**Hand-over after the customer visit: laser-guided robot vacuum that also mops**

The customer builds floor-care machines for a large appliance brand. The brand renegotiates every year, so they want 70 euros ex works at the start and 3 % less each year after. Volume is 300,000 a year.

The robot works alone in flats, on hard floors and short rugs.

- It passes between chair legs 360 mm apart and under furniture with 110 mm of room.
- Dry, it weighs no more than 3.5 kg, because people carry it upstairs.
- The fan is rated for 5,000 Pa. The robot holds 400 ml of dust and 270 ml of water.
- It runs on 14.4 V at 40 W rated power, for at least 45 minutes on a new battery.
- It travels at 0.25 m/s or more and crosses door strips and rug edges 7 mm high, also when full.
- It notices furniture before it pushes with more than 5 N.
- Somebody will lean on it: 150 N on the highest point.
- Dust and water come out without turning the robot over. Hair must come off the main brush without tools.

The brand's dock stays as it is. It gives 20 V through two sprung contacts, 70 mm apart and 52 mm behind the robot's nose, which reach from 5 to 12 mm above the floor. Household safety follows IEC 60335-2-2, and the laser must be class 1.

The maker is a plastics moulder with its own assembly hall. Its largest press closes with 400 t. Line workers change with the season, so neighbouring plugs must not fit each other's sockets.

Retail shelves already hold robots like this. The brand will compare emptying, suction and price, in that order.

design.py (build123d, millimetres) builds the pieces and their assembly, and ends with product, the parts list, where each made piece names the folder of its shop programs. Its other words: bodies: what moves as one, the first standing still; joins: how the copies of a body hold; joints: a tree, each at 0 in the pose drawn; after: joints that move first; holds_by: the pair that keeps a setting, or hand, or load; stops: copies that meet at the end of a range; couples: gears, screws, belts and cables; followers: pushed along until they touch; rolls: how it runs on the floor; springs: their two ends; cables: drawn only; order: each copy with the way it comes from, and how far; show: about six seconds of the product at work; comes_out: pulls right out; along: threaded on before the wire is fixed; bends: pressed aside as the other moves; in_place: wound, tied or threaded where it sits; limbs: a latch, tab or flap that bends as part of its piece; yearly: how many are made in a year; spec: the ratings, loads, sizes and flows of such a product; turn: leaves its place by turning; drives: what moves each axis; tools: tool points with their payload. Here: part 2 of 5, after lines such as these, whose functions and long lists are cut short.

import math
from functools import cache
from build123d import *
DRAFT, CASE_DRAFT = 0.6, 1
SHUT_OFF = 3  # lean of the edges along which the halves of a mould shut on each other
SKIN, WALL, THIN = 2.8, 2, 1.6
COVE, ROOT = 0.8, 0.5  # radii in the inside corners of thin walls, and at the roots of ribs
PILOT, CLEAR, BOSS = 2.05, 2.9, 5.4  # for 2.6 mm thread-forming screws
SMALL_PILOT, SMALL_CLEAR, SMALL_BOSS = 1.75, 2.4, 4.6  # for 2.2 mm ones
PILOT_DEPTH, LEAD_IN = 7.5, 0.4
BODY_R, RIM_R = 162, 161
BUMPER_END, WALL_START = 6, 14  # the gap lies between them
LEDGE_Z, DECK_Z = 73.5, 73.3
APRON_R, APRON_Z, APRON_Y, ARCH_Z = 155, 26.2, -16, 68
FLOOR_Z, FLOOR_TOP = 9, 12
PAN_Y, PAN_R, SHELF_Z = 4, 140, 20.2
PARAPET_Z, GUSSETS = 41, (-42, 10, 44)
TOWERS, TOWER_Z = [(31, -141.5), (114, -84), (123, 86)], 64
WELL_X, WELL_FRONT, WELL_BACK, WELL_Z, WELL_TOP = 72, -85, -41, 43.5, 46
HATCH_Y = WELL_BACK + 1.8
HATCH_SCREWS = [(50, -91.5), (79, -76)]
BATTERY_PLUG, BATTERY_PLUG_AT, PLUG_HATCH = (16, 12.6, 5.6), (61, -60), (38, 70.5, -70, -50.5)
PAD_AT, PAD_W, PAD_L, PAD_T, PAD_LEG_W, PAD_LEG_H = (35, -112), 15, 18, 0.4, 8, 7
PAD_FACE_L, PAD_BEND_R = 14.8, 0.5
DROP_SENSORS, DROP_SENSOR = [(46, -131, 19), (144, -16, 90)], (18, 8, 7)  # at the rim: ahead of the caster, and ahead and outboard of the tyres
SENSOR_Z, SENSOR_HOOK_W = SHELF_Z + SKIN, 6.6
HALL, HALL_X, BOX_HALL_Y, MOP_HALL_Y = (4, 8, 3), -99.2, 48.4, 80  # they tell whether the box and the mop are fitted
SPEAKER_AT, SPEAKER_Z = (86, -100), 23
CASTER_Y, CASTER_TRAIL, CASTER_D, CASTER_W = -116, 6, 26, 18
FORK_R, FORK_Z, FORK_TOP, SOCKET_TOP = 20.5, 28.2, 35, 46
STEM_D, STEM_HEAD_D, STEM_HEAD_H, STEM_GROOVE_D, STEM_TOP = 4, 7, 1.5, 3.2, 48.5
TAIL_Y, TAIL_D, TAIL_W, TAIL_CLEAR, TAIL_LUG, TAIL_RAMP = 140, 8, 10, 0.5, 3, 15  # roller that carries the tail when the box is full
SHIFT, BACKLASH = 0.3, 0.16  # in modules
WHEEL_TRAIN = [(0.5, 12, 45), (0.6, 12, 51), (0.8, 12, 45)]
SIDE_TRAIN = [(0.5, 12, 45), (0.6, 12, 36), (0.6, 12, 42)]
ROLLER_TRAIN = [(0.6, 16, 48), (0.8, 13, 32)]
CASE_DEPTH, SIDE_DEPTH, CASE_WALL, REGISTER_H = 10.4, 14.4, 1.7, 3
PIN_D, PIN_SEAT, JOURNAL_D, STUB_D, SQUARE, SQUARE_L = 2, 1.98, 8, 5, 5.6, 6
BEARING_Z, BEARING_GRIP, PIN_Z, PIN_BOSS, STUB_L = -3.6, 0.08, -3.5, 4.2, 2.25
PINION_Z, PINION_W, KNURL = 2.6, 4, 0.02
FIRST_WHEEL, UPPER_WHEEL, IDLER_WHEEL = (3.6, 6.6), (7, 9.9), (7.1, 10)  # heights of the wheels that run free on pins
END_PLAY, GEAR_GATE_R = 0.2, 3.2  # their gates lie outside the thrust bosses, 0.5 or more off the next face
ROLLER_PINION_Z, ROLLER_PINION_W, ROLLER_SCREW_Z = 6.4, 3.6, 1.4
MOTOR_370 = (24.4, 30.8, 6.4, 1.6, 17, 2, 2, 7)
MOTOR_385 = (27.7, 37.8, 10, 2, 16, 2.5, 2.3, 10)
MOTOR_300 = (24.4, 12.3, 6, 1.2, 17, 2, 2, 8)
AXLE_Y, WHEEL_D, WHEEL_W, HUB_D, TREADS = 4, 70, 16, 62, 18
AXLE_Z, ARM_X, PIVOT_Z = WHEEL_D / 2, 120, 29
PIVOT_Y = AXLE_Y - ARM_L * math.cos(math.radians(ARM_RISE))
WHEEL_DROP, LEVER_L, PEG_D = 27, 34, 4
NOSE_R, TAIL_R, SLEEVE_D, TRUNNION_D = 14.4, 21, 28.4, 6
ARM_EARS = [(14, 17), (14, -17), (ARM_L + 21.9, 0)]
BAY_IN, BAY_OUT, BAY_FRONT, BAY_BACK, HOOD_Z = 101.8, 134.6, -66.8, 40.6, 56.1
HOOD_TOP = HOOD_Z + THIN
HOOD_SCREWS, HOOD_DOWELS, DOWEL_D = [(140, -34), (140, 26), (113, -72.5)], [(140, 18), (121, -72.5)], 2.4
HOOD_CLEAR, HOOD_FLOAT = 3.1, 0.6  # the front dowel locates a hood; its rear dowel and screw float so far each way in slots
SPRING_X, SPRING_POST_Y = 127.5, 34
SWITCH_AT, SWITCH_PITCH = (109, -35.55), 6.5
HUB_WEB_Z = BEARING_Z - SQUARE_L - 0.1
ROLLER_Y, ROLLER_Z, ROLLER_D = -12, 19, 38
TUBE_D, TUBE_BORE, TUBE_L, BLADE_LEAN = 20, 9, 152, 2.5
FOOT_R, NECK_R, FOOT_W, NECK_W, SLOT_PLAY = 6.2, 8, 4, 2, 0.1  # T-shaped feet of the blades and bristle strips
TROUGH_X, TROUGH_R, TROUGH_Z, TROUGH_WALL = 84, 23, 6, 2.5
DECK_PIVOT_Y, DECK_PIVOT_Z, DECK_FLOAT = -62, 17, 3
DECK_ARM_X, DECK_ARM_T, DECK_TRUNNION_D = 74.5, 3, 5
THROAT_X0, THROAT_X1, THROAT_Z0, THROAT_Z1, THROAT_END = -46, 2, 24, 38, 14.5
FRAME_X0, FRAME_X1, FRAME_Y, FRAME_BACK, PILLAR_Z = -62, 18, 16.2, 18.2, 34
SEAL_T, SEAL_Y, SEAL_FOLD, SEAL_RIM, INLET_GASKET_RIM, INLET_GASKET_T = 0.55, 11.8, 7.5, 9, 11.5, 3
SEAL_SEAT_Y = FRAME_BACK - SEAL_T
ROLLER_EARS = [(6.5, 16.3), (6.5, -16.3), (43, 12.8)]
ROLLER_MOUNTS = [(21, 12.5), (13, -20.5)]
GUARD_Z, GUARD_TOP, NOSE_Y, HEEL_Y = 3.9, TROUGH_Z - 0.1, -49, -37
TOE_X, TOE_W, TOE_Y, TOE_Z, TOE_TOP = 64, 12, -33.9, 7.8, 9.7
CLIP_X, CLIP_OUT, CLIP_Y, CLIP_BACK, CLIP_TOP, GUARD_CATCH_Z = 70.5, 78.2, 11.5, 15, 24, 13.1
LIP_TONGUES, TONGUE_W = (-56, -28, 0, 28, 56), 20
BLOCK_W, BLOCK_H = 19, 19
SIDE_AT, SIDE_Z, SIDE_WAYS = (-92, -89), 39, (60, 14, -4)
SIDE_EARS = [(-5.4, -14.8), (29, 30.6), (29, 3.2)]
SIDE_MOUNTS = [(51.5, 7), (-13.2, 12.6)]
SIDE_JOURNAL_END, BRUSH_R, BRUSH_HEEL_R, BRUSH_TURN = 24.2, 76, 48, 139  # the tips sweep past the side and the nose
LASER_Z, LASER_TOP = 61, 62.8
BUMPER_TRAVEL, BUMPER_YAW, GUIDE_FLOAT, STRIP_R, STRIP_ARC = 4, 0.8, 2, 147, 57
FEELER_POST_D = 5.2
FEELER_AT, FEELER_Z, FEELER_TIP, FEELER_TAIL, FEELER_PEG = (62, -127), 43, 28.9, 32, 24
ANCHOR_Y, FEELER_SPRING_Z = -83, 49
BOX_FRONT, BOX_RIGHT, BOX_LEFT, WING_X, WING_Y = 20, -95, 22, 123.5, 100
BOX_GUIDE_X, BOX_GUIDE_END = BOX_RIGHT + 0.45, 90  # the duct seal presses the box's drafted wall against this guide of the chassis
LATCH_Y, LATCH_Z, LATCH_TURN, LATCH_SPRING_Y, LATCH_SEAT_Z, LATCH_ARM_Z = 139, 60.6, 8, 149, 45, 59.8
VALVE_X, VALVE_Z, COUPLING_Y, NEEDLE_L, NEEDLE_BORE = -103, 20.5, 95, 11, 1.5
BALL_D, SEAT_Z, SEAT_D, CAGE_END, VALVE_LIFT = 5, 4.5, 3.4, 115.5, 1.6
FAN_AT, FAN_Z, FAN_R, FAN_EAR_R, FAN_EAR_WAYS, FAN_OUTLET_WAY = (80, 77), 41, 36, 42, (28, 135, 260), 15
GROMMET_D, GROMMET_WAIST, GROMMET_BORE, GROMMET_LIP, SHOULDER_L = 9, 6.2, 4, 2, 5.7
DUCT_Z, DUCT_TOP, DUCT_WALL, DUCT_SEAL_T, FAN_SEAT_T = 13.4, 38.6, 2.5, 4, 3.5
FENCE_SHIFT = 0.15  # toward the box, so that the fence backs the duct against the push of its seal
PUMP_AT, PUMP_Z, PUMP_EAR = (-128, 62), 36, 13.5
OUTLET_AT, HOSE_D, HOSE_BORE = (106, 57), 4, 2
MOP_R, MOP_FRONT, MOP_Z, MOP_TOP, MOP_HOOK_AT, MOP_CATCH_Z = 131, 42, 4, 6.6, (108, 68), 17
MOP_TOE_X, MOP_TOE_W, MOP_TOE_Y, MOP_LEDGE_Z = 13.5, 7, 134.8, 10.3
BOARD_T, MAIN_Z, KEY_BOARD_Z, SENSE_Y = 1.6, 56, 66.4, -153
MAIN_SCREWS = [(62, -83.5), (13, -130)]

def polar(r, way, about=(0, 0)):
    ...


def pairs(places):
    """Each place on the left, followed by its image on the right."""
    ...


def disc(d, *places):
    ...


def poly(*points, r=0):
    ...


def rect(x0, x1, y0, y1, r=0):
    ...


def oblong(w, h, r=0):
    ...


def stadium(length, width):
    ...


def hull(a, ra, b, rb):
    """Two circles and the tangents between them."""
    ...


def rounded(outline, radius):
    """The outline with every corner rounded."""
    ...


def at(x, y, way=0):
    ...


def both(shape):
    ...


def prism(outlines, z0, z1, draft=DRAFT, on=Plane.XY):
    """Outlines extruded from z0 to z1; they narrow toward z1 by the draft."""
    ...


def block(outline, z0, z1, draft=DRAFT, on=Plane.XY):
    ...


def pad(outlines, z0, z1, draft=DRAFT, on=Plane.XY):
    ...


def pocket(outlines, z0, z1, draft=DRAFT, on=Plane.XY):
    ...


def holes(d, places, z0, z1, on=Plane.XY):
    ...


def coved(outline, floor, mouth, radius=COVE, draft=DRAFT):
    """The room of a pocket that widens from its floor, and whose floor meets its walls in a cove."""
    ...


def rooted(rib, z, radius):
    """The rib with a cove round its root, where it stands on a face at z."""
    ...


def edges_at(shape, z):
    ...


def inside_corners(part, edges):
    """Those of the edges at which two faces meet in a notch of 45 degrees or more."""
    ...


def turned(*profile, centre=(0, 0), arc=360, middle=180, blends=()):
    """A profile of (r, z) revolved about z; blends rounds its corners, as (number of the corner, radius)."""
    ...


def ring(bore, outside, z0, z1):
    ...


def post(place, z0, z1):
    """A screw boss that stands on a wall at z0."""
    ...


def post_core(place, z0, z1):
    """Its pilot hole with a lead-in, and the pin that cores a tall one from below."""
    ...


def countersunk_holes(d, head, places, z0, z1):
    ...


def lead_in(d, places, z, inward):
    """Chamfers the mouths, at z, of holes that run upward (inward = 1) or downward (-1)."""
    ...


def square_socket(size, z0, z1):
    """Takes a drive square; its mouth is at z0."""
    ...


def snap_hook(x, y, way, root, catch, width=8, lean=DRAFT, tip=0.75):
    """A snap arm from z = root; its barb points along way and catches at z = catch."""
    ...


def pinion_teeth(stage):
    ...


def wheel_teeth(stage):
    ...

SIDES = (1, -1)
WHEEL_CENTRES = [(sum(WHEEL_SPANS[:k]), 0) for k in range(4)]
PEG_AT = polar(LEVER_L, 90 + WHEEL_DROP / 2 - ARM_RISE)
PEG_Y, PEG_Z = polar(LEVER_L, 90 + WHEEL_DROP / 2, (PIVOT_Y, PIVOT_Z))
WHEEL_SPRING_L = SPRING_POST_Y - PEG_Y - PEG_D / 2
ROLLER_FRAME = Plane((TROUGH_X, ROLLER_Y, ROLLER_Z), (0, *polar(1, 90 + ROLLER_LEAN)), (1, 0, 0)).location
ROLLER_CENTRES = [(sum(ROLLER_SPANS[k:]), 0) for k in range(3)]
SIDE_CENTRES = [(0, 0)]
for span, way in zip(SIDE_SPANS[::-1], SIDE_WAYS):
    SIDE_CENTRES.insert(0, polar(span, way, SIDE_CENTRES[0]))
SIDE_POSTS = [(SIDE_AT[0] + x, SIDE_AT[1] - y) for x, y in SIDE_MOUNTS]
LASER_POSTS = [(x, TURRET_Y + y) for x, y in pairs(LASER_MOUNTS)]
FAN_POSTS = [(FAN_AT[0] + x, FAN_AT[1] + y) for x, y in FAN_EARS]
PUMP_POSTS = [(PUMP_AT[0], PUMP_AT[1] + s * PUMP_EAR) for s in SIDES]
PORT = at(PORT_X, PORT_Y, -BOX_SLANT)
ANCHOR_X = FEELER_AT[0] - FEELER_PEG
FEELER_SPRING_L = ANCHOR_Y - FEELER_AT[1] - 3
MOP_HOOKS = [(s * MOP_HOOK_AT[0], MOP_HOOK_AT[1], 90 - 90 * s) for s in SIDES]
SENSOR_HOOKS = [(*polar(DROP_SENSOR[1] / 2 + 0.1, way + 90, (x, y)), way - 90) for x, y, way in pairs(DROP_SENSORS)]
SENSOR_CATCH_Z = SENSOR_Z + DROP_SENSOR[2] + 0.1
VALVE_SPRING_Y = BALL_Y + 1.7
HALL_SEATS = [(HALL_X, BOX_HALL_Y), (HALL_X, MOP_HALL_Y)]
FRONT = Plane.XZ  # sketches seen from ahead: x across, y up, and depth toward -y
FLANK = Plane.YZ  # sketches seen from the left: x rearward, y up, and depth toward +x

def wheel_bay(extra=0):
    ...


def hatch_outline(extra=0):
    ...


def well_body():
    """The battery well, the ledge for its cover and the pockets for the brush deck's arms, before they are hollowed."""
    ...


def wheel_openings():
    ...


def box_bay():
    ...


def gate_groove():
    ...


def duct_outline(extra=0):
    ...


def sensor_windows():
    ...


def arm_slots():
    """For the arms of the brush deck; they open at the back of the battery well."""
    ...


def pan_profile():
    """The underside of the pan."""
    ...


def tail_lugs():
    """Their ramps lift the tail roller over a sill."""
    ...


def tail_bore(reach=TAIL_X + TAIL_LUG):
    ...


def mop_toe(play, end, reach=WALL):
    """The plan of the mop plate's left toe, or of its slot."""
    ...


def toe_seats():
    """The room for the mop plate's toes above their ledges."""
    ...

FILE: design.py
def make_chassis():
    low, towers, caster, sensors = FLOOR_Z + 1, pairs(TOWERS), (0, CASTER_Y), pairs(DROP_SENSORS)
    posts = [(p, FLOOR_Z, PIVOT_Z) for p in pairs(HOOD_SCREWS)] + [(p, FLOOR_Z, SIDE_Z - WALL) for p in SIDE_POSTS]
    posts += [(p, FLOOR_Z, FAN_Z - GROMMET_LIP) for p in FAN_POSTS] + [(p, FLOOR_Z, PUMP_Z) for p in PUMP_POSTS]
    posts += [(p, WELL_Z, LASER_Z) for p in LASER_POSTS] + [(p, z, MAIN_Z) for p, z in zip(pairs(MAIN_SCREWS), (WELL_Z, WELL_Z, FORK_TOP, FORK_TOP))]
    stop_slot = rect(-6.2, 6.2, -STRIP_R - 2, -STRIP_R + BUMPER_TRAVEL)
    with BuildPart() as chassis:
        # Walls and bosses that stand in the pan
        add(both(rooted(block(wheel_bay(SKIN), low, PIVOT_Z), FLOOR_TOP, ROOT)) + [post(p, z0 + 1, z1) for p, z0, z1 in posts if z0 == FLOOR_Z])
        webs = [rect(BAY_OUT + 1, x, y - 2.4, y + 2.4) if x > BAY_OUT else rect(x - 2.4, x + 2.4, y, BAY_FRONT - 1) for x, y in HOOD_SCREWS]
        pad([side for web in webs for side in both(web)], PIVOT_Z, low, -DRAFT)
        webs = [rect(BAY_OUT + 1, x + 1.6, y - 1.5, y + 1.5) if x > BAY_OUT else rect(x - 1.5, x + 1.5, y - 1.6, BAY_FRONT - 1) for x, y in HOOD_DOWELS]
        pad([side for web in webs for side in both(web)], PIVOT_Z, low, -DRAFT)
        add([turned((0, PIVOT_Z), (DOWEL_D / 2, PIVOT_Z), (DOWEL_D / 2, PIVOT_Z + 2.2), (DOWEL_D / 2 - LEAD_IN, PIVOT_Z + 3), (0, PIVOT_Z + 3), centre=p) for p in pairs(HOOD_DOWELS)])
        pad(disc(7.2, *FAN_POSTS), FAN_Z - GROMMET_LIP, low, -DRAFT)
        pad([at(*s) * oblong(DROP_SENSOR[0] + 6, DROP_SENSOR[1] + 6, 2) for s in sensors], SENSOR_Z, low, -DRAFT)
        pad(disc(9.6, *towers), TOWER_Z, low, -DRAFT)
        pad(disc(7.4, *pairs([FEELER_AT])), FEELER_Z, low, -DRAFT)
        pad(disc(FEELER_POST_D, *pairs([FEELER_AT])), FEELER_Z, FEELER_Z + 3.3, 0)
        pad(disc(31.6, SPEAKER_AT), low, SPEAKER_Z + 3)
        pad(disc(2 * FORK_R + 7, caster), low, FORK_TOP + WALL)
        pad(at(VALVE_X, COUPLING_Y) * oblong(12.6, 5.4), low, VALVE_Z + 4)
        pad(at(*SIDE_POSTS[1], 225) * rect(0, 6, -2.2, 2.2), SIDE_Z - WALL, low, -DRAFT)
        pad(both(rect(11, 13, CASTER_Y + 18, WELL_FRONT - 1)), low, FORK_TOP)
        pad([rect(14, 68, -101.5, -99.5), rect(66, 68, -100, WELL_FRONT - 4.9)], low, 30)
        pad([rect(-84, -14, -101.5, -99.5), rect(-73, -71, -112, WELL_FRONT - 4.9)], low, 19)
        pad([side for y in GUSSETS for side in both(rect(BAY_OUT + 1, 160, y - 0.9, y + 0.9))], low, APRON_Z - 1)
        add(turned((0, low), (PAN_R - 0.6, low), (PAN_R + 6, SHELF_Z + 1), (APRON_R - 0.4, SHELF_Z + 1), (APRON_R - 0.4, 90), (0, 90), centre=(0, PAN_Y)), mode=Mode.INTERSECT)
        pocket(disc(26, SPEAKER_AT), SPEAKER_Z, low)
        pocket(disc(28.2, SPEAKER_AT), SPEAKER_Z, SPEAKER_Z + 3, 0)
        # The pan with its rim, and the shelf that closes it against the rear wall
        add(turned(*pan_profile(), (APRON_R, SHELF_Z), (APRON_R - 0.1, APRON_Z - 0.2), (APRON_R - 2.6, APRON_Z - 0.2), (APRON_R - 2.8, SHELF_Z + SKIN),
                   (PAN_R + 5, SHELF_Z + SKIN), (PAN_R - 1.5, FLOOR_TOP), (0, FLOOR_TOP), centre=(0, PAN_Y), blends=[(6, COVE), (8, SKIN / 2)]))
        parapet = turned((APRON_R - 2.6, APRON_Z - 0.2), (APRON_R - 0.1, APRON_Z - 0.2), (APRON_R - 0.26, PARAPET_Z), (APRON_R - 2.44, PARAPET_Z), centre=(0, PAN_Y), arc=180, middle=270)
        add(parapet & block(rect(-200, 200, -200, APRON_Y - 0.5), SHELF_Z, PARAPET_Z))
        pocket(both(wheel_bay(THIN + 0.4)), PIVOT_Z, PARAPET_Z, -DRAFT)
        pocket(stop_slot, SHELF_Z + SKIN, PARAPET_Z, -DRAFT)
        pad((disc(2 * (BODY_R - SKIN) - 0.8) - disc(2 * APRON_R - 2, (0, PAN_Y))) & rect(-200, 200, WALL_START + SKIN + 0.6, WING_Y + 2), SHELF_Z, SHELF_Z + SKIN, 0)
        add([box_bay(), gate_groove()], mode=Mode.SUBTRACT)
        add(well_body())
        add([post(p, z0 + 1, z1) for p, z0, z1 in posts if z0 > FLOOR_Z] + [post(p, FLOOR_TOP, 22) for p in pairs(HATCH_SCREWS)])
        pad(disc(8.2, caster), FORK_TOP + WALL, SOCKET_TOP)
        pad(disc(3, *pairs([(ANCHOR_X, ANCHOR_Y)])), WELL_TOP, FEELER_SPRING_Z + 3.5)
        # Guides of the box, fence of the duct, seats of the sensors and of the water fittings
        pillar, stop = (FRAME_Y + 0.05, FRAME_BACK - 0.05), BOX_FRONT - 1.8
        pad(poly((FRAME_X0 - 4.5, BOX_FRONT), (FRAME_X0 - 4.5, pillar[1]), (FRAME_X0 - 0.1, pillar[1]), (FRAME_X0 - 0.1, pillar[0]), (FRAME_X0 - 7, pillar[0]), (FRAME_X0 - 7, stop),
                 (BOX_GUIDE_X - 1.8, stop), (BOX_GUIDE_X - 1.8, BOX_GUIDE_END), (BOX_GUIDE_X - LEAD_IN, BOX_GUIDE_END), (BOX_GUIDE_X, BOX_GUIDE_END - 3), (BOX_GUIDE_X, BOX_FRONT)), FLOOR_TOP, PILLAR_Z)
        pad(poly((FRAME_X1 + 0.1, pillar[0]), (FRAME_X1 + 10, pillar[0]), (FRAME_X1 + 10, BOX_FRONT + 2), (FRAME_X1 + 8, BOX_FRONT + 2), (FRAME_X1 + 8, pillar[1]), (FRAME_X1 + 0.1, pillar[1])), FLOOR_TOP, PILLAR_Z)
        pad([at(*seat) * (oblong(HALL[0] + 2.4, HALL[1] + 2.4) - oblong(HALL[0] + 0.2, HALL[1] + 0.2)) for seat in HALL_SEATS], FLOOR_TOP, FLOOR_TOP + 2, 0)
        pad(PORT * Pos(-FENCE_SHIFT, 0) * (duct_outline(-DUCT_WALL - 0.2) - duct_outline(-DUCT_WALL - 1.7)), FLOOR_TOP, FLOOR_TOP + 5)
        pad([at(*s) * oblong(DROP_SENSOR[0] + 2.8, DROP_SENSOR[1] + 2.8) for s in sensors], SENSOR_Z, SENSOR_Z + 3, 0)
        pad(disc(6.6, *pairs([OUTLET_AT])), FLOOR_TOP, FLOOR_TOP + 7)
        pad([at(*hook) * rect(0.1, 2.3, -6, 6) for hook in MOP_HOOKS], FLOOR_TOP, MOP_CATCH_Z - 0.1)
        pad(rect(FRAME_X1 + 9, BAY_IN - 1, stop, BOX_FRONT + 0.2), FLOOR_TOP, 24)
        add(tail_lugs())
        # Wells and openings
        add(wheel_openings(), mode=Mode.SUBTRACT)
        add([side for bearing in arm_bearings() for side in both(bearing)], mode=Mode.SUBTRACT)
        pocket(rect(-96, 98.4, HATCH_Y, 16) + both(rect(CLIP_X - 1, 96, 0, stop - 0.2)), FLOOR_Z, FLOOR_TOP, 0)
        pocket([at(*s) * oblong(DROP_SENSOR[0] + 1.6, DROP_SENSOR[1] + 1.6) for s in sensors], SHELF_Z, FLOOR_Z, -DRAFT)
        pocket(hatch_outline(0.2), FLOOR_Z, FLOOR_TOP, 0)
        well = block(rect(-WELL_X - 0.1, WELL_X + 0.1, WELL_FRONT - 0.1, WELL_BACK + 0.1, 1), low, WELL_Z)
        add(well.fillet(ROOT, edges_at(well, WELL_Z)), mode=Mode.SUBTRACT)
        add(arm_slots(), mode=Mode.SUBTRACT)
        pocket(both(rect(DECK_ARM_X + 1, DECK_ARM_X + 7.1, DECK_PIVOT_Y - 2.75, DECK_PIVOT_Y + 2.75)), low, DECK_PIVOT_Z + 2.65)
        well = block(disc(2 * FORK_R + 3, caster), FLOOR_Z, FORK_TOP + 0.2)
        add(well.fillet(WALL / 2, edges_at(well, FORK_TOP + 0.2)), mode=Mode.SUBTRACT)
        pocket(disc(6.2, *towers), TOWER_Z - WALL, FLOOR_Z, -DRAFT)
        pocket(disc(4, *pairs([FEELER_AT])), FEELER_Z - 5.5, FLOOR_Z, -DRAFT)
        add([core for p in posts for core in post_core(*p)], mode=Mode.SUBTRACT)
        small = prism(disc(CLEAR, *towers), TOWER_Z - 3, TOWER_Z, 0) + prism(disc(PILOT, *pairs(HATCH_SCREWS)), FLOOR_TOP, 20, 0)
        small += prism(disc(PILOT, *pairs([FEELER_AT])), FEELER_Z - 4, FEELER_Z + 4, 0) + prism(disc(STEM_D + 0.15, caster), FORK_TOP, SOCKET_TOP, 0)
        small += prism(rect(*PLUG_HATCH, 3), WELL_Z, WELL_TOP, 0) + prism(stop_slot, FLOOR_TOP, SHELF_Z + SKIN, 0)
        small += prism([at(*s) * oblong(DROP_SENSOR[0] + 0.2, DROP_SENSOR[1] + 0.2) for s in sensors] + [at(*hook) * rect(-2, 0.2, -4, 4) for hook in SENSOR_HOOKS], SENSOR_Z, SENSOR_Z + 3, 0)
        small += prism([at(*s) * oblong(14.4, 5.4) for s in sensors], SHELF_Z, SENSOR_Z, 0) + [tail_bore()]
        small += toe_seats() + prism(disc(HOSE_D - 0.2, *pairs([OUTLET_AT])), FLOOR_TOP + 1, FLOOR_TOP + 7, 0)
        small += prism(at(VALVE_X, COUPLING_Y) * (oblong(9, 1.9) + oblong(4.6, 8)), VALVE_Z - 4, VALVE_Z + 4, -DRAFT)
        add(small, mode=Mode.SUBTRACT)
        openings = both(mop_toe(0.2, MOP_TOE_Y + 0.3, 5.2)) + [at(*hook) * rect(-2.3, 0.1, -4.7, 4.7) for hook in MOP_HOOKS]
        openings += [disc(13, SIDE_AT), disc(2.5, *[polar(5, way, polar(4, 130, SPEAKER_AT)) for way in range(0, 360, 60)])]
        pocket(openings, FLOOR_Z, FLOOR_TOP, 0)
        pocket([at(x, y + s * (PAD_L / 2 - 0.15)) * oblong(PAD_LEG_W + 0.4, 1.2) for x, y in pairs([PAD_AT]) for s in SIDES], FLOOR_Z, FLOOR_TOP, 0)
        lead_in(STEM_D + 0.15, [caster], FORK_TOP + 0.2, 1)
        add([snap_hook(*hook, SENSOR_Z, SENSOR_CATCH_Z, SENSOR_HOOK_W, SHUT_OFF) for hook in SENSOR_HOOKS])
        add(sensor_windows(), mode=Mode.SUBTRACT)
        holes(1.6, pairs([OUTLET_AT]), FLOOR_Z, FLOOR_TOP + 1)
    return chassis.part


def make_battery_cover():
    with BuildPart() as cover:
        pad(hatch_outline(), FLOOR_Z, FLOOR_TOP, 0)
        pad(both(rect(DECK_ARM_X + 3.8, DECK_ARM_X + 6.6, DECK_PIVOT_Y - 2.4, DECK_PIVOT_Y + 2.4)), FLOOR_TOP, DECK_PIVOT_Z - 2.6, 0)  # close the deck's bearings
        pocket(poly((NOSE_Y - 1.4, FLOOR_Z), (NOSE_Y - 1.2, FLOOR_Z + 1.8), (NOSE_Y + 4.4, FLOOR_Z + 1.8), (NOSE_Y + 8.6, FLOOR_Z)), -90, 90, 0, FLANK)  # the guard's nose tucks in here
        countersunk_holes(CLEAR, 5.3, pairs(HATCH_SCREWS), FLOOR_Z, FLOOR_TOP)
    return cover.part


def make_battery_pad():
    with BuildPart() as foam:
        pad(oblong(90, 30, 3), 0, 2, 0)
    return foam.part


def contact_strip(height, opening):
    with BuildPart() as contact:
        loop = rect(-PAD_L / 2, PAD_L / 2, 0, height, PAD_BEND_R + PAD_T) - rect(PAD_T - PAD_L / 2, PAD_L / 2 - PAD_T, PAD_T, height - PAD_T, PAD_BEND_R)
        pad(loop - opening, -PAD_LEG_W / 2, PAD_LEG_W / 2, 0, FLANK)
        pad(oblong(PAD_W, PAD_FACE_L, 1), 0, PAD_T, 0)
    return contact.part


def pad_blank():
    """As it leaves the die, with straight legs."""
    return contact_strip(2 * PAD_LEG_H, rect(-PAD_L, PAD_L, PAD_LEG_H, 3 * PAD_LEG_H))


def make_charging_pad():  # its legs are folded over on the chassis floor
    height, corner = FLOOR_TOP - FLOOR_Z + 2 * PAD_T, PAD_BEND_R + PAD_T
    tip = PAD_L / 2 - corner - (PAD_LEG_H - height + corner - math.pi / 2 * (PAD_BEND_R + PAD_T / 2))
    return contact_strip(height, rect(-tip, tip, height / 2, 2 * height))


# ==== Caster

def wheel_notch():
    """The wheel reaches into the fork's skirt here."""
    cheek = CASTER_W / 2 + 0.4
    return block(rect(-cheek, cheek, 0, FORK_R + 3), 13, 22, SHUT_OFF)


def make_caster_fork():
    cheek = CASTER_W / 2 + 0.4
    with BuildPart() as fork:
        add(turned((0, 14), (FORK_R, 14), (FORK_R - 0.4, FORK_Z + WALL), (4.5, FORK_Z + WALL), (4.4, FORK_TOP), (0, FORK_TOP), blends=[(2, WALL + COVE), (3, WALL / 2)]))
        cheeks = both(rect(cheek, cheek + 2.8, -30, 30))
        rooms = disc(2 * FORK_R - 4) - cheeks
        add([coved(rounded(room, WALL / 2), FORK_Z, 8) for room in rooms.faces()], mode=Mode.SUBTRACT)
        lug = block(poly((-8, 14), (CASTER_TRAIL - 3, 9), (CASTER_TRAIL + 3, 9), (13, 14)), -20, 20, 0, FLANK)
        add([lug & side for side in prism(cheeks, FORK_Z, 8)])
        add(wheel_notch(), mode=Mode.SUBTRACT)
        holes(2.96, [(CASTER_TRAIL, CASTER_D / 2)], -cheek - 3, cheek + 3, FLANK)
        pocket(disc(4, (CASTER_TRAIL, CASTER_D / 2)), cheek + 3, 30, 0, FLANK)
        holes(STEM_D - 0.04, [(0, 0)], FORK_Z, FORK_TOP)
    return fork.part


def make_caster_wheel():
    r, half = CASTER_D / 2, CASTER_W / 2
    with BuildPart() as wheel:
        with BuildSketch(Plane.XZ):
            with BuildLine():
                ThreePointArc((r - 2.4, -half), (r, 0), (r - 2.4, half))
                side = [(r - 2.4, half), (r - 3.5, half), (r - 3.7, 1), (3.6, 1), (3.4, half), (1.66, half)]
                Polyline(*side, (1.56, 0), *[(x, -z) for x, z in side[::-1]])
            make_face()
        revolve(axis=Axis.Z)
    return wheel.part


def stem_profile():
    r, length = STEM_D / 2, STEM_TOP - FORK_Z
    return [(0, -STEM_HEAD_H), (STEM_HEAD_D / 2 - 0.3, -STEM_HEAD_H), (STEM_HEAD_D / 2, 0.3 - STEM_HEAD_H), (STEM_HEAD_D / 2, 0), (r, 0), (r, length - 0.4), (r - 0.4, length), (0, length)]


STEM_GROOVE = (SOCKET_TOP + 0.05 - FORK_Z, SOCKET_TOP + 0.7 - FORK_Z)  # the grip ring closes into it, so a firm pull on the wheel draws the caster out for cleaning


def make_caster_stem():
    with BuildPart() as stem:
        add(turned(*stem_profile()))
        add(ring(STEM_GROOVE_D, 8, *STEM_GROOVE), mode=Mode.SUBTRACT)
    return stem.part


def make_tail_roller():
    r, half = TAIL_D / 2, TAIL_W / 2
    with BuildPart() as roller:
        add(turned((1.68, -half), (r - 0.6, -half), (r - 0.05, 0.6 - half), (r, 0), (r - 0.05, half - 0.6), (r - 0.6, half), (1.68, half), (1.6, 0)))
    return roller.part


# ==== Gears and their cases. A case's motor face lies on z = 0 and its gears at +z.

def motor_screws(motor, centre):
    return [(centre[0], centre[1] + s * motor[4] / 2) for s in SIDES]


def case_tub(outline, depth, ears, motor, centres):
    """Plate, wall and screw ears, the motor's holes and the seats of the gear pins, which are two and a half diameters deep."""
    pad(outline(), 0, depth, CASE_DRAFT)
    pad(disc(SMALL_BOSS + 0.3, *ears), 0, depth, CASE_DRAFT)
    pad(disc(PIN_BOSS, *centres[1:-1]) - disc(motor[0] + 0.3, centres[0]), 0, PIN_Z - 1.2)
    add(coved(outline(CASE_WALL), THIN, depth, draft=CASE_DRAFT), mode=Mode.SUBTRACT)
    holes(SMALL_PILOT, ears, depth - 7, depth)
    holes(motor[2] + 0.1, centres[:1], 0, THIN)
    holes(motor[5] + 0.2, motor_screws(motor, centres[0]), 0, THIN)


def pin_seat(place, top=THIN):
    """In the case's plate, or in a thrust boss on it."""
    if top > THIN:
        pad(disc(PIN_BOSS, place), top, THIN, -DRAFT)
    holes(PIN_SEAT, [place], PIN_Z, top)
    lead_in(PIN_SEAT, [place], top, -1)


def thrust_boss(place, root, end):
    """Round a gear pin, on the inside of a cover."""
    pad(disc(PIN_BOSS, place), root, end)
    holes(PIN_D + 0.05, [place], end, root)
    lead_in(PIN_D + 0.05, [place], end, 1)


def case_cover(outline, depth, ears, centres, top_gear):
    """Its tapered register, broken only at the gear that runs under it, finds the case before the pins and the stub find their holes."""
    register = CASE_WALL + 0.05 - (depth - THIN) * math.tan(math.radians(CASE_DRAFT))
    pad(outline() + disc(SMALL_BOSS + 0.4, *ears), depth, depth + THIN, 0)
    pad(outline(register) - outline(register + 1.5) - top_gear, depth, depth - REGISTER_H, 4)
    holes(SMALL_CLEAR, ears, depth, depth + THIN)
    pad(disc(PIN_BOSS, *centres[1:-1]), depth + THIN, depth + THIN + 1.4, 0)  # caps that shut the gear pins in
    holes(PIN_D + 0.05, centres[1:-1], depth, depth + THIN + 0.6)


def bearing_seat(centre):
    """Takes a 688 bearing, 8 x 16 x 5, against a shoulder."""
    pad(disc(19.2, centre), 0, BEARING_Z - 1.4)
    holes(13.5, [centre], BEARING_Z - 2, THIN)
    add(turned((0, BEARING_Z), (8 - BEARING_GRIP / 2, BEARING_Z), (8 - BEARING_GRIP / 2, THIN - 0.3), (8.3, THIN), (0, THIN), centre=centre), mode=Mode.SUBTRACT)


def stub_seat(centre, z):
    """Blind, so that it takes the gear's thrust and keeps its bearing seated."""
    pad(disc(STUB_D + 3.2, centre), z, z + 2, 0)
    holes(STUB_D + 0.2, [centre], z - THIN, z - THIN + STUB_L + 0.3)
    lead_in(STUB_D + 0.2, [centre], z - THIN, 1)


def pinion(stage, shaft, width):
    with BuildPart() as gear:
        pad(pinion_teeth(stage), 0, width, 0)
        holes(shaft, [(0, 0)], 0, width)
    return gear.part


def make_motor_pinion():
    return pinion(WHEEL_TRAIN[0], MOTOR_370[6], PINION_W)


def make_roller_pinion():
    return pinion(ROLLER_TRAIN[0], MOTOR_385[6], ROLLER_PINION_W)


def cluster(train, k, wheel_z, pinion_z, hub_z=None):
    """The wheel of stage k and the pinion of the next, free on a pin."""
    with BuildPart() as gear:
        pad(wheel_teeth(train[k]), *wheel_z, 0)
        pad(pinion_teeth(train[k + 1]), *pinion_z, 0)
        if hub_z:
            pad(disc(4.6), *hub_z, 0)
        holes(PIN_D + 0.12, [(0, 0)], 0, SIDE_DEPTH)
    return gear.part


def make_first_gear():
    return cluster(WHEEL_TRAIN, 0, FIRST_WHEEL, (FIRST_WHEEL[1], CASE_DEPTH - END_PLAY))


def make_second_gear():
    return cluster(WHEEL_TRAIN, 1, UPPER_WHEEL, (2.1, UPPER_WHEEL[0]), (THIN + END_PLAY, 2.1))


def make_roller_idler():
    return cluster(ROLLER_TRAIN, 0, UPPER_WHEEL, (2.1, UPPER_WHEEL[0]), (THIN + END_PLAY, 2.1))


def make_side_idler():
    return cluster(SIDE_TRAIN, 1, IDLER_WHEEL, (IDLER_WHEEL[1], SIDE_DEPTH - END_PLAY))


def output_gear(stage):
    """Its journal runs in a 688 bearing and ends in a square; its stub runs in the cover."""
    root = stage[0] * (stage[2] / 2 - 1.25 - SHIFT)
    with BuildPart() as gear:
        pad(wheel_teeth(stage), 2.1, 6.6, 0)
        pocket(disc(2 * root - 4.5) - disc(JOURNAL_D), 6.6, 4.4, 0)
        pad(disc(10), BEARING_Z + 5, 2.1, 0)
        pad(disc(JOURNAL_D + BEARING_GRIP), BEARING_Z, 2.1, 0)
        pad(oblong(SQUARE, SQUARE, 0.6), BEARING_Z, BEARING_Z - SQUARE_L)
        pad(disc(STUB_D + 0.15), 6.6, CASE_DEPTH + STUB_L, CASE_DRAFT)
        pocket(disc(PILOT + 0.1), BEARING_Z - SQUARE_L, 0)
        pocket(disc(3), CASE_DEPTH + STUB_L, -1, CASE_DRAFT)
    return gear.part


def make_axle_gear():
    return output_gear(WHEEL_TRAIN[2])


def make_roller_gear():
    return output_gear(ROLLER_TRAIN[1])


def make_side_gear():
    with BuildPart() as gear:
        pad(wheel_teeth(SIDE_TRAIN[2]), 10.6, 13.8, 0)
        pad(disc(10), 13.8, SIDE_DEPTH - 0.1, 0)
        pad(disc(JOURNAL_D), 13.8, SIDE_JOURNAL_END)
        pad(oblong(SQUARE, SQUARE, 0.6), SIDE_JOURNAL_END, SIDE_JOURNAL_END + SQUARE_L)
        pad(disc(STUB_D + 0.2), 10.6, -1.4)
        holes(PILOT, [(0, 0)], 20, SIDE_JOURNAL_END + SQUARE_L)
        pocket(disc(2.9), -1.4, 21.5)
    return gear.part


# ==== Wheel modules

def arm_outline(less=0):
    return hull((0, 0), NOSE_R - less, WHEEL_CENTRES[-1], TAIL_R - less)


@cache
def make_left_wheel_arm():
    axle, sleeve_end = WHEEL_CENTRES[-1], BAY_IN - ARM_X - 2.6
    with BuildPart() as arm:
        pad(hull((0, 0), 8, PEG_AT, 3.5), 0, 3, 0)  # spring lever
        pad(disc(PEG_D, PEG_AT), 3, 11)
        pad(disc(PEG_D, PEG_AT), 0, -7.5)  # finger for the drop switch
        case_tub(arm_outline, CASE_DEPTH, ARM_EARS, MOTOR_370, WHEEL_CENTRES)
        pad(disc(SLEEVE_D), 0, sleeve_end, CASE_DRAFT)  # the sleeve round the motor is the inner trunnion
        pad(oblong(2, SLEEVE_D + 2.4), 0, BAY_IN - ARM_X + 0.3)  # thrust ribs
        pad(oblong(2, SLEEVE_D + 2.4) - disc(SLEEVE_D - 2), 0, THIN, 0)
        add(coved(disc(MOTOR_370[0] + 0.3), 0, sleeve_end), mode=Mode.SUBTRACT)
        pad(disc(27.4, axle) - disc(25, axle), 0, -3, 0)  # lip that keeps hair off the axle
        bearing_seat(axle)
        fillet(inside_corners(arm.part, edges_at(arm.part, 0).filter_by(lambda edge: edge.is_closed)), ROOT)
        pin_seat(WHEEL_CENTRES[1], FIRST_WHEEL[0] - END_PLAY)
        pin_seat(WHEEL_CENTRES[2])
    return arm.part


def make_right_wheel_arm():
    with BuildPart() as arm:
        add(make_left_wheel_arm())
        mirror(about=Plane.XZ, mode=Mode.REPLACE)
    return arm.part


def make_arm_cover():
    top = CASE_DEPTH + THIN
    with BuildPart() as cover:
        case_cover(arm_outline, CASE_DEPTH, ARM_EARS, WHEEL_CENTRES, at(*WHEEL_CENTRES[2]) * oblong(22, 50))
        lead_in(PIN_D + 0.05, WHEEL_CENTRES[1:2], CASE_DEPTH, 1)
        thrust_boss(WHEEL_CENTRES[2], CASE_DEPTH, UPPER_WHEEL[1] + END_PLAY)
        stub_seat(WHEEL_CENTRES[-1], top)
        pad(disc(TRUNNION_D + 2), top, BAY_OUT - ARM_X - 0.2, 0)
        pad(disc(TRUNNION_D), top, BAY_OUT - ARM_X + 2.4, 0)  # outer trunnion
        pocket(disc(3), CASE_DEPTH, BAY_OUT - ARM_X + 0.8)
    return cover.part


def hub_crown():
    return [(HUB_D / 2 - 0.4, -1), (HUB_D / 2, -1 - WHEEL_W / 2 + 1.5), (HUB_D / 2 + 0.8, -1 - WHEEL_W / 2), (HUB_D / 2, -1 - WHEEL_W / 2 - 1.5), (HUB_D / 2 - 0.4, -1 - WHEEL_W)]


def make_wheel_hub():
    r, web, back = HUB_D / 2, HUB_WEB_Z, HUB_WEB_Z - WALL
    with BuildPart() as hub:
        add(turned((0, web), (r - 2.2, web), (r - 2, -1), *hub_crown(), (r - 2, -1 - WHEEL_W), (r - 2.2, back), (0, back), blends=[(1, WALL / 2), (-2, WALL / 2)]))
        pad([disc(23.4) - disc(20.6), disc(31.8) - disc(29)], web, -1)  # groove for the arm's lip
        pad(disc(10.4), web, BEARING_Z - 0.05)
        pad([at(0, 0, way) * rect(5, r - 1.5, -0.6, 0.6) for way in range(0, 360, 45)], back, back - 3.5)  # spokes
        fillet(inside_corners(hub.part, hub.edges()), ROOT)
        square_socket(SQUARE + 0.1, BEARING_Z - 0.05, web + 0.1)
        holes(CLEAR, [(0, 0)], back, web + 1)
    return hub.part


def make_tyre():
    base, middle = WHEEL_D / 2 - 2, -1 - WHEEL_W / 2
    with BuildPart() as tyre:
        add(turned(*hub_crown(), (base - 0.2, -1 - WHEEL_W), (base, middle), (base - 0.2, -1)))
        lug = (disc(WHEEL_D) & poly(polar(base - 0.8, -7), polar(WHEEL_D, -3), polar(WHEEL_D, 3), polar(base - 0.8, 7)))
        for row, end in enumerate((-1, -1 - WHEEL_W)):
            pad([at(0, 0, (k + row / 2) * 360 / TREADS) * lug for k in range(TREADS)], middle, end, 1)
    return tyre.part


def hood_body(extra):
    """The hood with its hump over the tyre: outside for extra = the wall, inside for 0."""
    with BuildPart() as body:
        pad(wheel_bay(extra), PIVOT_Z, HOOD_Z + extra)
        fillet(edges_at(body.part, HOOD_Z + extra), COVE + extra)
        hump = block(disc(WHEEL_D + 3 + 2 * extra, (AXLE_Y, AXLE_Z)), 90, 130, 0, FLANK)
        hump &= block(rect(BAY_IN - extra, ARM_X + 0.8 + extra, -40, BAY_BACK - 3), PIVOT_Z, 80)
        hump &= block(rect(0, 200, -100, 100), HOOD_Z - 3, 80, 0)
        add(hump.fillet(COVE + extra, hump.edges().filter_by(GeomType.ELLIPSE)))
        if extra:
            fillet(inside_corners(body.part, body.edges().filter_by(GeomType.LINE)), COVE)
    return body.part


def hood_slot(place, width):
    """It points at the front dowel, so it takes up the scatter of the distance and still keeps the hood from turning."""
    way = math.degrees(math.atan2(place[1] - HOOD_DOWELS[1][1], place[0] - HOOD_DOWELS[1][0]))
    return at(*place, way) * stadium(width + 2 * HOOD_FLOAT, width)


def arm_bearings():
    """For the left arm's sleeve and trunnion; each lies half in the chassis and half in the hood."""
    return [block(disc(d, (PIVOT_Y, PIVOT_Z)), x0, x1, 0, FLANK) for d, x0, x1 in ((SLEEVE_D - 0.3, BAY_IN - 4, BAY_IN + 4), (TRUNNION_D + 0.2, BAY_OUT - 1, BAY_OUT + 4))]

@cache
def make_left_wheel_hood():
    lever_end, seat = PIVOT_Y + 11, DOWEL_D + 0.08
    with BuildPart() as hood:
        add(hood_body(THIN))
        pad([disc(9, HOOD_SCREWS[0]), *[hull(screw, 4.5, dowel, 4.5) for screw, dowel in zip(HOOD_SCREWS[1:], HOOD_DOWELS)]], PIVOT_Z, PIVOT_Z + WALL, 0)
        pad(rect(SPRING_X - 1.5, SPRING_X + 1.5, SPRING_POST_Y - 0.05, SPRING_POST_Y + 4.4), HOOD_TOP, DECK_Z - 0.6)  # spring post; the shell over it keeps the hook on
        pad(disc(2.04, *[(SWITCH_AT[0] + s * SWITCH_PITCH / 2, SWITCH_AT[1]) for s in SIDES]), HOOD_TOP, HOOD_TOP + 5, 0)  # pins for the switch
        add(hood_body(0), mode=Mode.SUBTRACT)
        add(arm_bearings(), mode=Mode.SUBTRACT)
        pocket(rect(ARM_X - 0.5, ARM_X + 3.5, PEG_Y - 4, lever_end) + rect(ARM_X - 8, ARM_X + 11.5, PEG_Y - 2.5, PEG_Y + 2.5), HOOD_Z, HOOD_TOP, 0)  # the slot's end stops the drop
        holes(HOOD_CLEAR, HOOD_SCREWS[::2], PIVOT_Z, PIVOT_Z + WALL)
        holes(seat, HOOD_DOWELS[1:], PIVOT_Z, PIVOT_Z + WALL)
        lead_in(seat, HOOD_DOWELS[1:], PIVOT_Z, 1)
        pocket([hood_slot(HOOD_SCREWS[1], HOOD_CLEAR), hood_slot(HOOD_DOWELS[0], seat)], PIVOT_Z, PIVOT_Z + WALL, 0)
        pocket(hood_slot(HOOD_DOWELS[0], seat + 2 * LEAD_IN), PIVOT_Z, PIVOT_Z + 1.5 * LEAD_IN, 45)
    return hood.part


def make_right_wheel_hood():
    with BuildPart() as hood:
        add(make_left_wheel_hood())
        mirror(about=Plane.YZ, mode=Mode.REPLACE)
    return hood.part


# wire, outside diameter, active coils, free length, fitted length; the tension springs are measured and drawn between their pegs, without the loops round them
WHEEL_SPRING = (0.9, 8, 42, 54, WHEEL_SPRING_L)
BUMPER_SPRING = (0.4, 4, 44, 24, FEELER_SPRING_L)
VALVE_SPRING = (0.35, 4.4, 6, 11, CAGE_END - VALVE_SPRING_Y)
LATCH_SPRING = (0.6, 6, 9, 21, LATCH_ARM_Z - LATCH_SEAT_Z)


def coil(wire, outer, coils, free, fitted):
    with BuildPart() as spring:
        add(ring(outer - 2 * wire, outer, 0, fitted))
    return spring.part


def make_wheel_spring():
    return coil(*WHEEL_SPRING)


def make_bumper_spring():
    return coil(*BUMPER_SPRING)


def make_valve_spring():
    return coil(*VALVE_SPRING)


def make_latch_spring():
    return coil(*LATCH_SPRING)


# ==== Side brush

def side_outline(less=0):
    with BuildSketch() as sketch:
        for centre, radius in zip(SIDE_CENTRES, (13, 14, 13.6, 15.3)):
            add(disc(2 * (radius - less), centre))
    return sketch.sketch


def make_side_gear_case():
    with BuildPart() as case:
        pad(disc(7, *SIDE_MOUNTS) + disc(9, polar(14, -33, SIDE_CENTRES[0]), polar(14.5, 136)), 0, WALL, 0)
        case_tub(side_outline, SIDE_DEPTH, SIDE_EARS, MOTOR_300, SIDE_CENTRES)
        pin_seat(SIDE_CENTRES[1], FIRST_WHEEL[0] - END_PLAY)
        pin_seat(SIDE_CENTRES[2], IDLER_WHEEL[0] - END_PLAY)
        pad(disc(STUB_D + 3.2), 0, -1.6, 0)
        holes(STUB_D + 0.15, [(0, 0)], -1.6, THIN)
        lead_in(STUB_D + 0.15, [(0, 0)], THIN, -1)
        holes(CLEAR, SIDE_MOUNTS, 0, WALL)
    return case.part


def make_side_gear_cover():
    with BuildPart() as cover:
        case_cover(side_outline, SIDE_DEPTH, SIDE_EARS, SIDE_CENTRES, disc(32))
        thrust_boss(SIDE_CENTRES[1], SIDE_DEPTH, CASE_DEPTH)
        lead_in(PIN_D + 0.05, SIDE_CENTRES[2:3], SIDE_DEPTH, 1)
        pad(disc(JOURNAL_D + 3.6), SIDE_DEPTH + THIN, SIDE_JOURNAL_END - 0.3)
        pocket(disc(JOURNAL_D + 0.15), SIDE_DEPTH, SIDE_JOURNAL_END)
        lead_in(JOURNAL_D + 0.1, [(0, 0)], SIDE_DEPTH, 1)
    return cover.part


BRUSH_TOP = SIDE_Z - SIDE_JOURNAL_END


def make_side_brush_hub():
    seat = BRUSH_TOP - SQUARE_L - WALL
    with BuildPart() as hub:
        add(turned((0, seat), (3, seat), (3.1, 4), (11, 4), (10.9, 6), (5.4, 8.5), (5.3, BRUSH_TOP), (0, BRUSH_TOP)))
        pad(both(rect(8, 24, -2.6, 2.6)), 4, 7.6)
        pocket(both(rect(14, 25, -1.2, 1.2)), 4, 6.4, 0)  # channels for the tufts
        square_socket(SQUARE + 0.1, BRUSH_TOP, BRUSH_TOP - SQUARE_L)
        holes(CLEAR, [(0, 0)], seat, BRUSH_TOP)
    return hub.part


def make_side_brush_tuft():
    with BuildPart() as tuft:
        for x, z, width, height in ((24.2, 5.2, 2.4, 2.4), (BRUSH_HEEL_R, 0.8, 5.5, 1.6), (BRUSH_R - 0.2, 0.5, 10, 1)):
            with BuildSketch(FLANK.offset(x)):
                with Locations((0, z)):
                    Rectangle(width, height)
        loft(ruled=True)
        pad(rect(14, 24.2, -1.2, 1.2), 4, 6.4, 0)
    return tuft.part


# ==== Brush deck

def roller_outline(less=0):
    with BuildSketch() as sketch:
        for centre, radius in zip(ROLLER_CENTRES, (13.5, 17.3, 15.6)):
            add(disc(2 * (radius - less), centre))
    return sketch.sketch


def make_roller_gear_case():
    with BuildPart() as case:
        pad(disc(9, ROLLER_MOUNTS[1]), 0, THIN, 0)
        case_tub(roller_outline, CASE_DEPTH, ROLLER_EARS, MOTOR_385, ROLLER_CENTRES)
        pin_seat(ROLLER_CENTRES[1])
        bearing_seat((0, 0))
        fillet(inside_corners(case.part, edges_at(case.part, 0).filter_by(lambda edge: edge.length > 50)), COVE)
        holes(CLEAR, ROLLER_MOUNTS, 0, THIN)
        holes(5.2, ROLLER_MOUNTS[:1], THIN, THIN + COVE)  # the head seats clear of the cove
        holes(5.4, motor_screws(MOTOR_385, ROLLER_CENTRES[0]), ROLLER_SCREW_Z, THIN)
    return case.part


def make_roller_gear_cover():
    with BuildPart() as cover:
        case_cover(roller_outline, CASE_DEPTH, ROLLER_EARS, ROLLER_CENTRES, disc(36, ROLLER_CENTRES[1]))
        thrust_boss(ROLLER_CENTRES[1], CASE_DEPTH, UPPER_WHEEL[1] + END_PLAY)
        stub_seat((0, 0), CASE_DEPTH + THIN)
    return cover.part


def trough_section(radius):
    centre = (ROLLER_Y, ROLLER_Z)
    with BuildSketch() as sketch:
        with BuildLine():
            right, left = polar(radius, 1, centre), polar(radius, 179, centre)
            ThreePointArc(right, polar(radius, 90, centre), left)
            Polyline(left, (left[0] - 0.23, TROUGH_Z), (right[0] + 0.23, TROUGH_Z), right)
        make_face()
    return sketch.sketch


def throat_outline(extra=0):
    return rect(THROAT_X0 - extra, THROAT_X1 + extra, THROAT_Z0 - extra, THROAT_Z1 + extra, 3 + extra)


@cache
def trough_body():
    return block(trough_section(TROUGH_R), -TROUGH_X, TROUGH_X, 0, FLANK) & block(rect(-TROUGH_X, 100, -50, 30), TROUGH_Z, 50)


*DECK_BOSSES, DECK_PILOT = [tuple((ROLLER_FRAME * Pos(*place)).position)[1:] for place in ROLLER_MOUNTS + ROLLER_CENTRES[1:2]]


def toe_windows():
    return prism(both(rect(TOE_X - TOE_W / 2 - 0.2, TOE_X + TOE_W / 2 + 0.2, TOE_Z - 0.1, TOE_TOP + 0.4)), TROUGH_R - ROLLER_Y + 1, TROUGH_R - ROLLER_Y - 4, 0, FRONT)


def deck_arms(z0=13.2, z1=20.5):
    return prism(both(rect(DECK_ARM_X, DECK_ARM_X + DECK_ARM_T, DECK_PIVOT_Y - 3.5, ROLLER_Y - TROUGH_R + 1)), z0, z1)


def boss_hole():
    """For the gear case's bearing boss, in the trough's left end; its mouth is chamfered for the boss's root."""
    r, x = 9.7, TROUGH_X
    return FLANK * turned((0, x - 4), (r, x - 4), (r, x - COVE), (r + COVE, x), (0, x), centre=(ROLLER_Y, ROLLER_Z))


def block_seat():
    """For the bearing block, in the trough's right end."""
    return block(at(-TROUGH_X, ROLLER_Y) * oblong(8, BLOCK_W + 0.6), TROUGH_Z, ROLLER_Z + BLOCK_H / 2 + 0.1)


def make_brush_deck():
    with BuildPart() as deck:
        add(trough_body())
        add(deck_arms(DECK_PIVOT_Z, 13.2) + deck_arms(DECK_PIVOT_Z, 20.5))
        add(both(block(disc(DECK_TRUNNION_D, (DECK_PIVOT_Y, DECK_PIVOT_Z)), DECK_ARM_X + 1, DECK_ARM_X + 6.8, 0, FLANK)))
        for y, z in DECK_BOSSES:
            add(block(rect(TROUGH_X - 8.5, TROUGH_X + 1, y - 2.6, y + 2.6), z - 12, z + 2.6) & block(rect(0, TROUGH_X, -50, 30), 0, 50, 0))
        catch = GUARD_CATCH_Z - 0.1
        lug = poly((CLIP_OUT + 0.1, catch), (CLIP_OUT + 0.1, catch - 1.5), (CLIP_OUT + 1.4, catch - 3), (TROUGH_X - 2, catch - 3), (TROUGH_X - 2, catch))
        pad(both(lug), 1.5 - CLIP_Y, -CLIP_BACK, on=FRONT)  # catches for the guard's latches
        pad(throat_outline(1.8), -ROLLER_Y - 8, -THROAT_END, on=FRONT)
        add(block(trough_section(TROUGH_R - TROUGH_WALL), -90, 90, 0, FLANK) & block(rect(1.8 - TROUGH_X, TROUGH_X - 1.8, -50, 30), TROUGH_Z, 50), mode=Mode.SUBTRACT)
        pocket(throat_outline(), -THROAT_END, -ROLLER_Y, on=FRONT)
        holes(PILOT, DECK_BOSSES, TROUGH_X - 7.2, TROUGH_X, FLANK)
        holes(PIN_BOSS + 0.1, [DECK_PILOT], TROUGH_X - 4, TROUGH_X, FLANK)  # the boss of the gear pin locates the gear case
        add([*toe_windows(), boss_hole(), block_seat()], mode=Mode.SUBTRACT)
    return deck.part


def make_deck_seal():
    """A rolling fold between the deck's throat and the inlet frame: nothing slides, so the deck sinks by its own weight."""
    t, crest, valley = SEAL_T, FRAME_BACK - 0.6, SEAL_Y + 0.2
    front = [(2.1, SEAL_Y), (2.2, crest - t), (4, crest - t), (4.15, valley), (SEAL_FOLD - 0.15, valley), (SEAL_FOLD, SEAL_SEAT_Y), (SEAL_RIM, SEAL_SEAT_Y)]
    back = [(1.45, SEAL_Y), (1.5, crest), (4 + t, crest), (4.15 + t, valley + t), (SEAL_FOLD - 0.15 - t, valley + t), (SEAL_FOLD - t, FRAME_BACK), (SEAL_RIM, FRAME_BACK)]
    section = poly(*front, *back[::-1]).face()
    for places, radius in ((front[1:3] + back[3:5], 0.75), (back[1:3] + front[3:5], 0.75 + t)):
        section = section.fillet_2d(radius, [section.vertices().sort_by_distance(place)[0] for place in places])
    with BuildPart() as seal:
        sweep(Pos(THROAT_X1, 0, (THROAT_Z0 + THROAT_Z1) / 2) * section, FRONT * throat_outline().wire())
    return seal.part


def frame_ears(z0, z1):
    return [rect(x - 3.6, x + 3.6, z0, z1) for x in (FRAME_X0, FRAME_X1)]


FRONT_EARS = (PILLAR_Z - 8, PILLAR_Z)


def make_inlet_frame():
    with BuildPart() as frame:  # it carries the seal and the tongue of the laser base; its ears slide down over two pillars of the chassis
        pad(rect(FRAME_X0, FRAME_X1, FLOOR_TOP, LASER_Z, 1) - throat_outline(SEAL_FOLD + 0.1), -FRAME_BACK, -FRAME_Y, 0, FRONT)
        pocket(throat_outline(SEAL_RIM + 0.1), -FRAME_BACK, -SEAL_SEAT_Y, 0, FRONT)  # the gasket shuts the seal's flange into this rebate
        pad(frame_ears(FLOOR_TOP + 1, FLOOR_TOP + 11), -FRAME_BACK, -FRAME_BACK - 1.5, 0, FRONT)
        pad(frame_ears(*FRONT_EARS), -FRAME_Y, 1.5 - FRAME_Y, 0, FRONT)
    return frame.part


def make_inlet_gasket():
    with BuildPart() as gasket:
        pad(throat_outline(INLET_GASKET_RIM) - throat_outline(SEAL_FOLD - SEAL_T), 0, INLET_GASKET_T, 0)
    return gasket.part


LIP_Y = ROLLER_Y + 17.5


NOSE = [(HEEL_Y, GUARD_Z), (NOSE_Y, FLOOR_Z + 0.1), (NOSE_Y + 0.05, FLOOR_Z + 0.8), (NOSE_Y + 3.4, FLOOR_Z + 0.8), (HEEL_Y + 0.4, GUARD_TOP)]
CLIP_GAP = [(CLIP_X + 2.5, GUARD_TOP), (CLIP_X + 2.7, CLIP_TOP - WALL), (CLIP_OUT - 1.7, CLIP_TOP - WALL), (CLIP_OUT - 1.5, GUARD_Z)]
CLIP_BARB = (CLIP_OUT + 0.9, GUARD_CATCH_Z)


def clip_layer(section):
    """A section seen from ahead, as thick as the guard's left latch."""
    plan = rect(0, 100, CLIP_Y, CLIP_BACK)
    return block(section, 0, -30, 0, FRONT) & block(plan, GUARD_TOP, CLIP_TOP + 1).fuse(block(plan, GUARD_TOP, 0))


def toe_cores():
    """The openings through which the mould forms the undersides of the toes."""
    return prism(both(rect(TOE_X - TOE_W / 2, TOE_X + TOE_W / 2, TOE_Y, TOE_Y + 1.35)), TOE_Z, GUARD_Z - 1, -0.8)


def make_roller_guard():
    """Its toes go into the front of the trough; then it swings up until two square-backed finger latches catch at the rear."""
    top, end, back = GUARD_TOP, TROUGH_X - 0.4, ROLLER_Y + TROUGH_R - 0.7
    with BuildPart() as guard:
        notch = [(end, back), (CLIP_GAP[0][0], back), (CLIP_GAP[0][0], CLIP_BACK)]
        pad(poly((end, HEEL_Y), *notch, *[(-x, y) for x, y in notch[::-1]], (-end - 5.4, ROLLER_Y + 12), (-end - 5.4, ROLLER_Y - 12), (-end, HEEL_Y)), GUARD_Z, top, 0)
        chamfer([edge for edge in guard.faces().sort_by(Axis.Z)[0].edges() if edge.center().X < -end], 0.9)
        pad(poly(*NOSE, (HEEL_Y + 0.4, GUARD_Z)), -end, end, 0, FLANK)  # ramp that rides up on sills and rug edges
        pad(at(-TROUGH_X + 0.6, ROLLER_Y) * oblong(2, BLOCK_W - 4), top, ROLLER_Z - BLOCK_H / 2 - 0.1)  # holds the bearing block up
        pad(at(-TROUGH_X - 4.1, ROLLER_Y) * oblong(1.6, 12), top, ROLLER_Z - 3)  # and in
        pad([at(s * (TROUGH_X - 2.9), ROLLER_Y + t * (TROUGH_R - 5)) * oblong(1.8, 5) for s in SIDES for t in SIDES], top, top + 2.2, 0)  # locate it in the trough
        pocket(rect(-TUBE_L / 2 - 1, TUBE_L / 2 + 1, ROLLER_Y - 15, ROLLER_Y + 15, 3), GUARD_Z, top, 0)
        pocket([at(x, LIP_Y) * oblong(TONGUE_W, 1.5) for x in LIP_TONGUES], GUARD_Z, top, 0)
        toes = both(rect(TOE_X - TOE_W / 2, TOE_X + TOE_W / 2, TOE_Y, TOE_Y + 3.7))
        pad(toes, TOE_Z, TOE_TOP, 3)
        pad(toes, TOE_Z, top, -DRAFT)
        add(toe_cores() + prism(both(rect(TOE_X - TOE_W, TOE_X + TOE_W, TOE_Y - 1, TOE_Y + 1)), top, TOE_Z, 0), mode=Mode.SUBTRACT)
        barb = [(CLIP_OUT, GUARD_CATCH_Z), CLIP_BARB, (CLIP_BARB[0], GUARD_CATCH_Z + 0.5), (CLIP_OUT, GUARD_CATCH_Z + 3.4)]
        add(both(clip_layer(poly((CLIP_X, top), *CLIP_GAP, (CLIP_OUT - 0.1, GUARD_Z), *barb, (CLIP_OUT - 0.1, CLIP_TOP), (CLIP_X + 0.2, CLIP_TOP)))))
    return guard.part


def make_guard_lip():
    with BuildPart() as lip:
        half, top = TONGUE_W / 2, GUARD_TOP
        side = [(half, GUARD_Z), (half, top), (half + 0.8, top), (half - 0.6, top + 1.7)]
        tongue = poly(*side, *[(-x, z) for x, z in side[::-1]])  # its barbs button through the guard
        pad(rect(6 - TUBE_L / 2, TUBE_L / 2 - 6, 0.6, GUARD_Z) + [at(x, 0) * tongue for x in LIP_TONGUES], -0.75, 0.75, 0)
    return lip.part


def foot_half(play=0):
    return [(FOOT_R - play, FOOT_W / 2 + play), (NECK_R + play, FOOT_W / 2 + play), (NECK_R + play, NECK_W / 2 + play), (TUBE_D / 2 + 0.2, NECK_W / 2 + play)]


def footed(*tip, play=0):
    """A T-shaped foot on the +x side of the roller, with what stands on it."""
    return poly(*foot_half(play), *tip, *[(x, -y) for x, y in foot_half(play)[::-1]])


def make_roller_tube():
    with BuildPart() as tube:  # an extrusion, so its four slots run straight
        slots = [at(0, 0, way) * footed(play=SLOT_PLAY) for way in range(0, 360, 90)]
        pad(disc(TUBE_D) - oblong(TUBE_BORE, TUBE_BORE, 0.8) - slots, -TUBE_L / 2, TUBE_L / 2, 0)
    return tube.part


STRIP_END, BLADE_R = TUBE_L / 2 - 0.5, ROLLER_D / 2 - 0.4  # the caps shut blades and bristle strips in their slots
BLADE_SECTIONS = [(-STRIP_END, BLADE_LEAN), (0, -BLADE_LEAN), (STRIP_END, BLADE_LEAN)]  # the edge is a chevron


def make_roller_blades():
    with BuildPart() as blade:
        for z, lean in BLADE_SECTIONS:
            with BuildSketch(Plane.XY.offset(z)):
                add(footed((BLADE_R, lean + 0.5), (BLADE_R, lean - 0.5)))
        loft(ruled=True)
    return blade.part


def make_bristle_strip():
    with BuildPart() as strip:
        pad(footed((ROLLER_D / 2 - 0.15, 1.8), (ROLLER_D / 2 - 0.15, -1.8)), -STRIP_END, STRIP_END, 0)
    return strip.part


def cap_plug():
    """The square plug that goes into the roller's tube, and its flange; the tube ends at z = 0."""
    pad(disc(TUBE_D - 1.4), 0, WALL, 0)
    pad(oblong(TUBE_BORE - 0.05, TUBE_BORE - 0.05, 0.9), 0, -8, 1.5)


def make_roller_drive_cap():
    end = TROUGH_X + BEARING_Z - TUBE_L / 2 - 0.2
    with BuildPart() as cap:
        cap_plug()
        pad(disc(10.8), WALL, end)
        pocket(disc(5.4), -8, -3.6)
        square_socket(SQUARE + 0.25, end, end - SQUARE_L - 0.1)
    return cap.part


IDLE_BEARING_Z, IDLE_GRIP = 5, 0.03  # from the tube's end; the small bearing takes a lighter press on its stub


def make_roller_idle_cap():
    stub, end = 2 + IDLE_GRIP / 2, IDLE_BEARING_Z + 4
    with BuildPart() as cap:
        cap_plug()
        add(turned((0, WALL), (2.7, WALL), (2.7, IDLE_BEARING_Z), (stub, IDLE_BEARING_Z), (stub, end - LEAD_IN), (stub - LEAD_IN, end), (0, end)))
        add(turned((0, -8), (2.8, -8), (2.7, 0), (1.1, 0), (1, 4), (0, 4)), mode=Mode.SUBTRACT)
    return cap.part
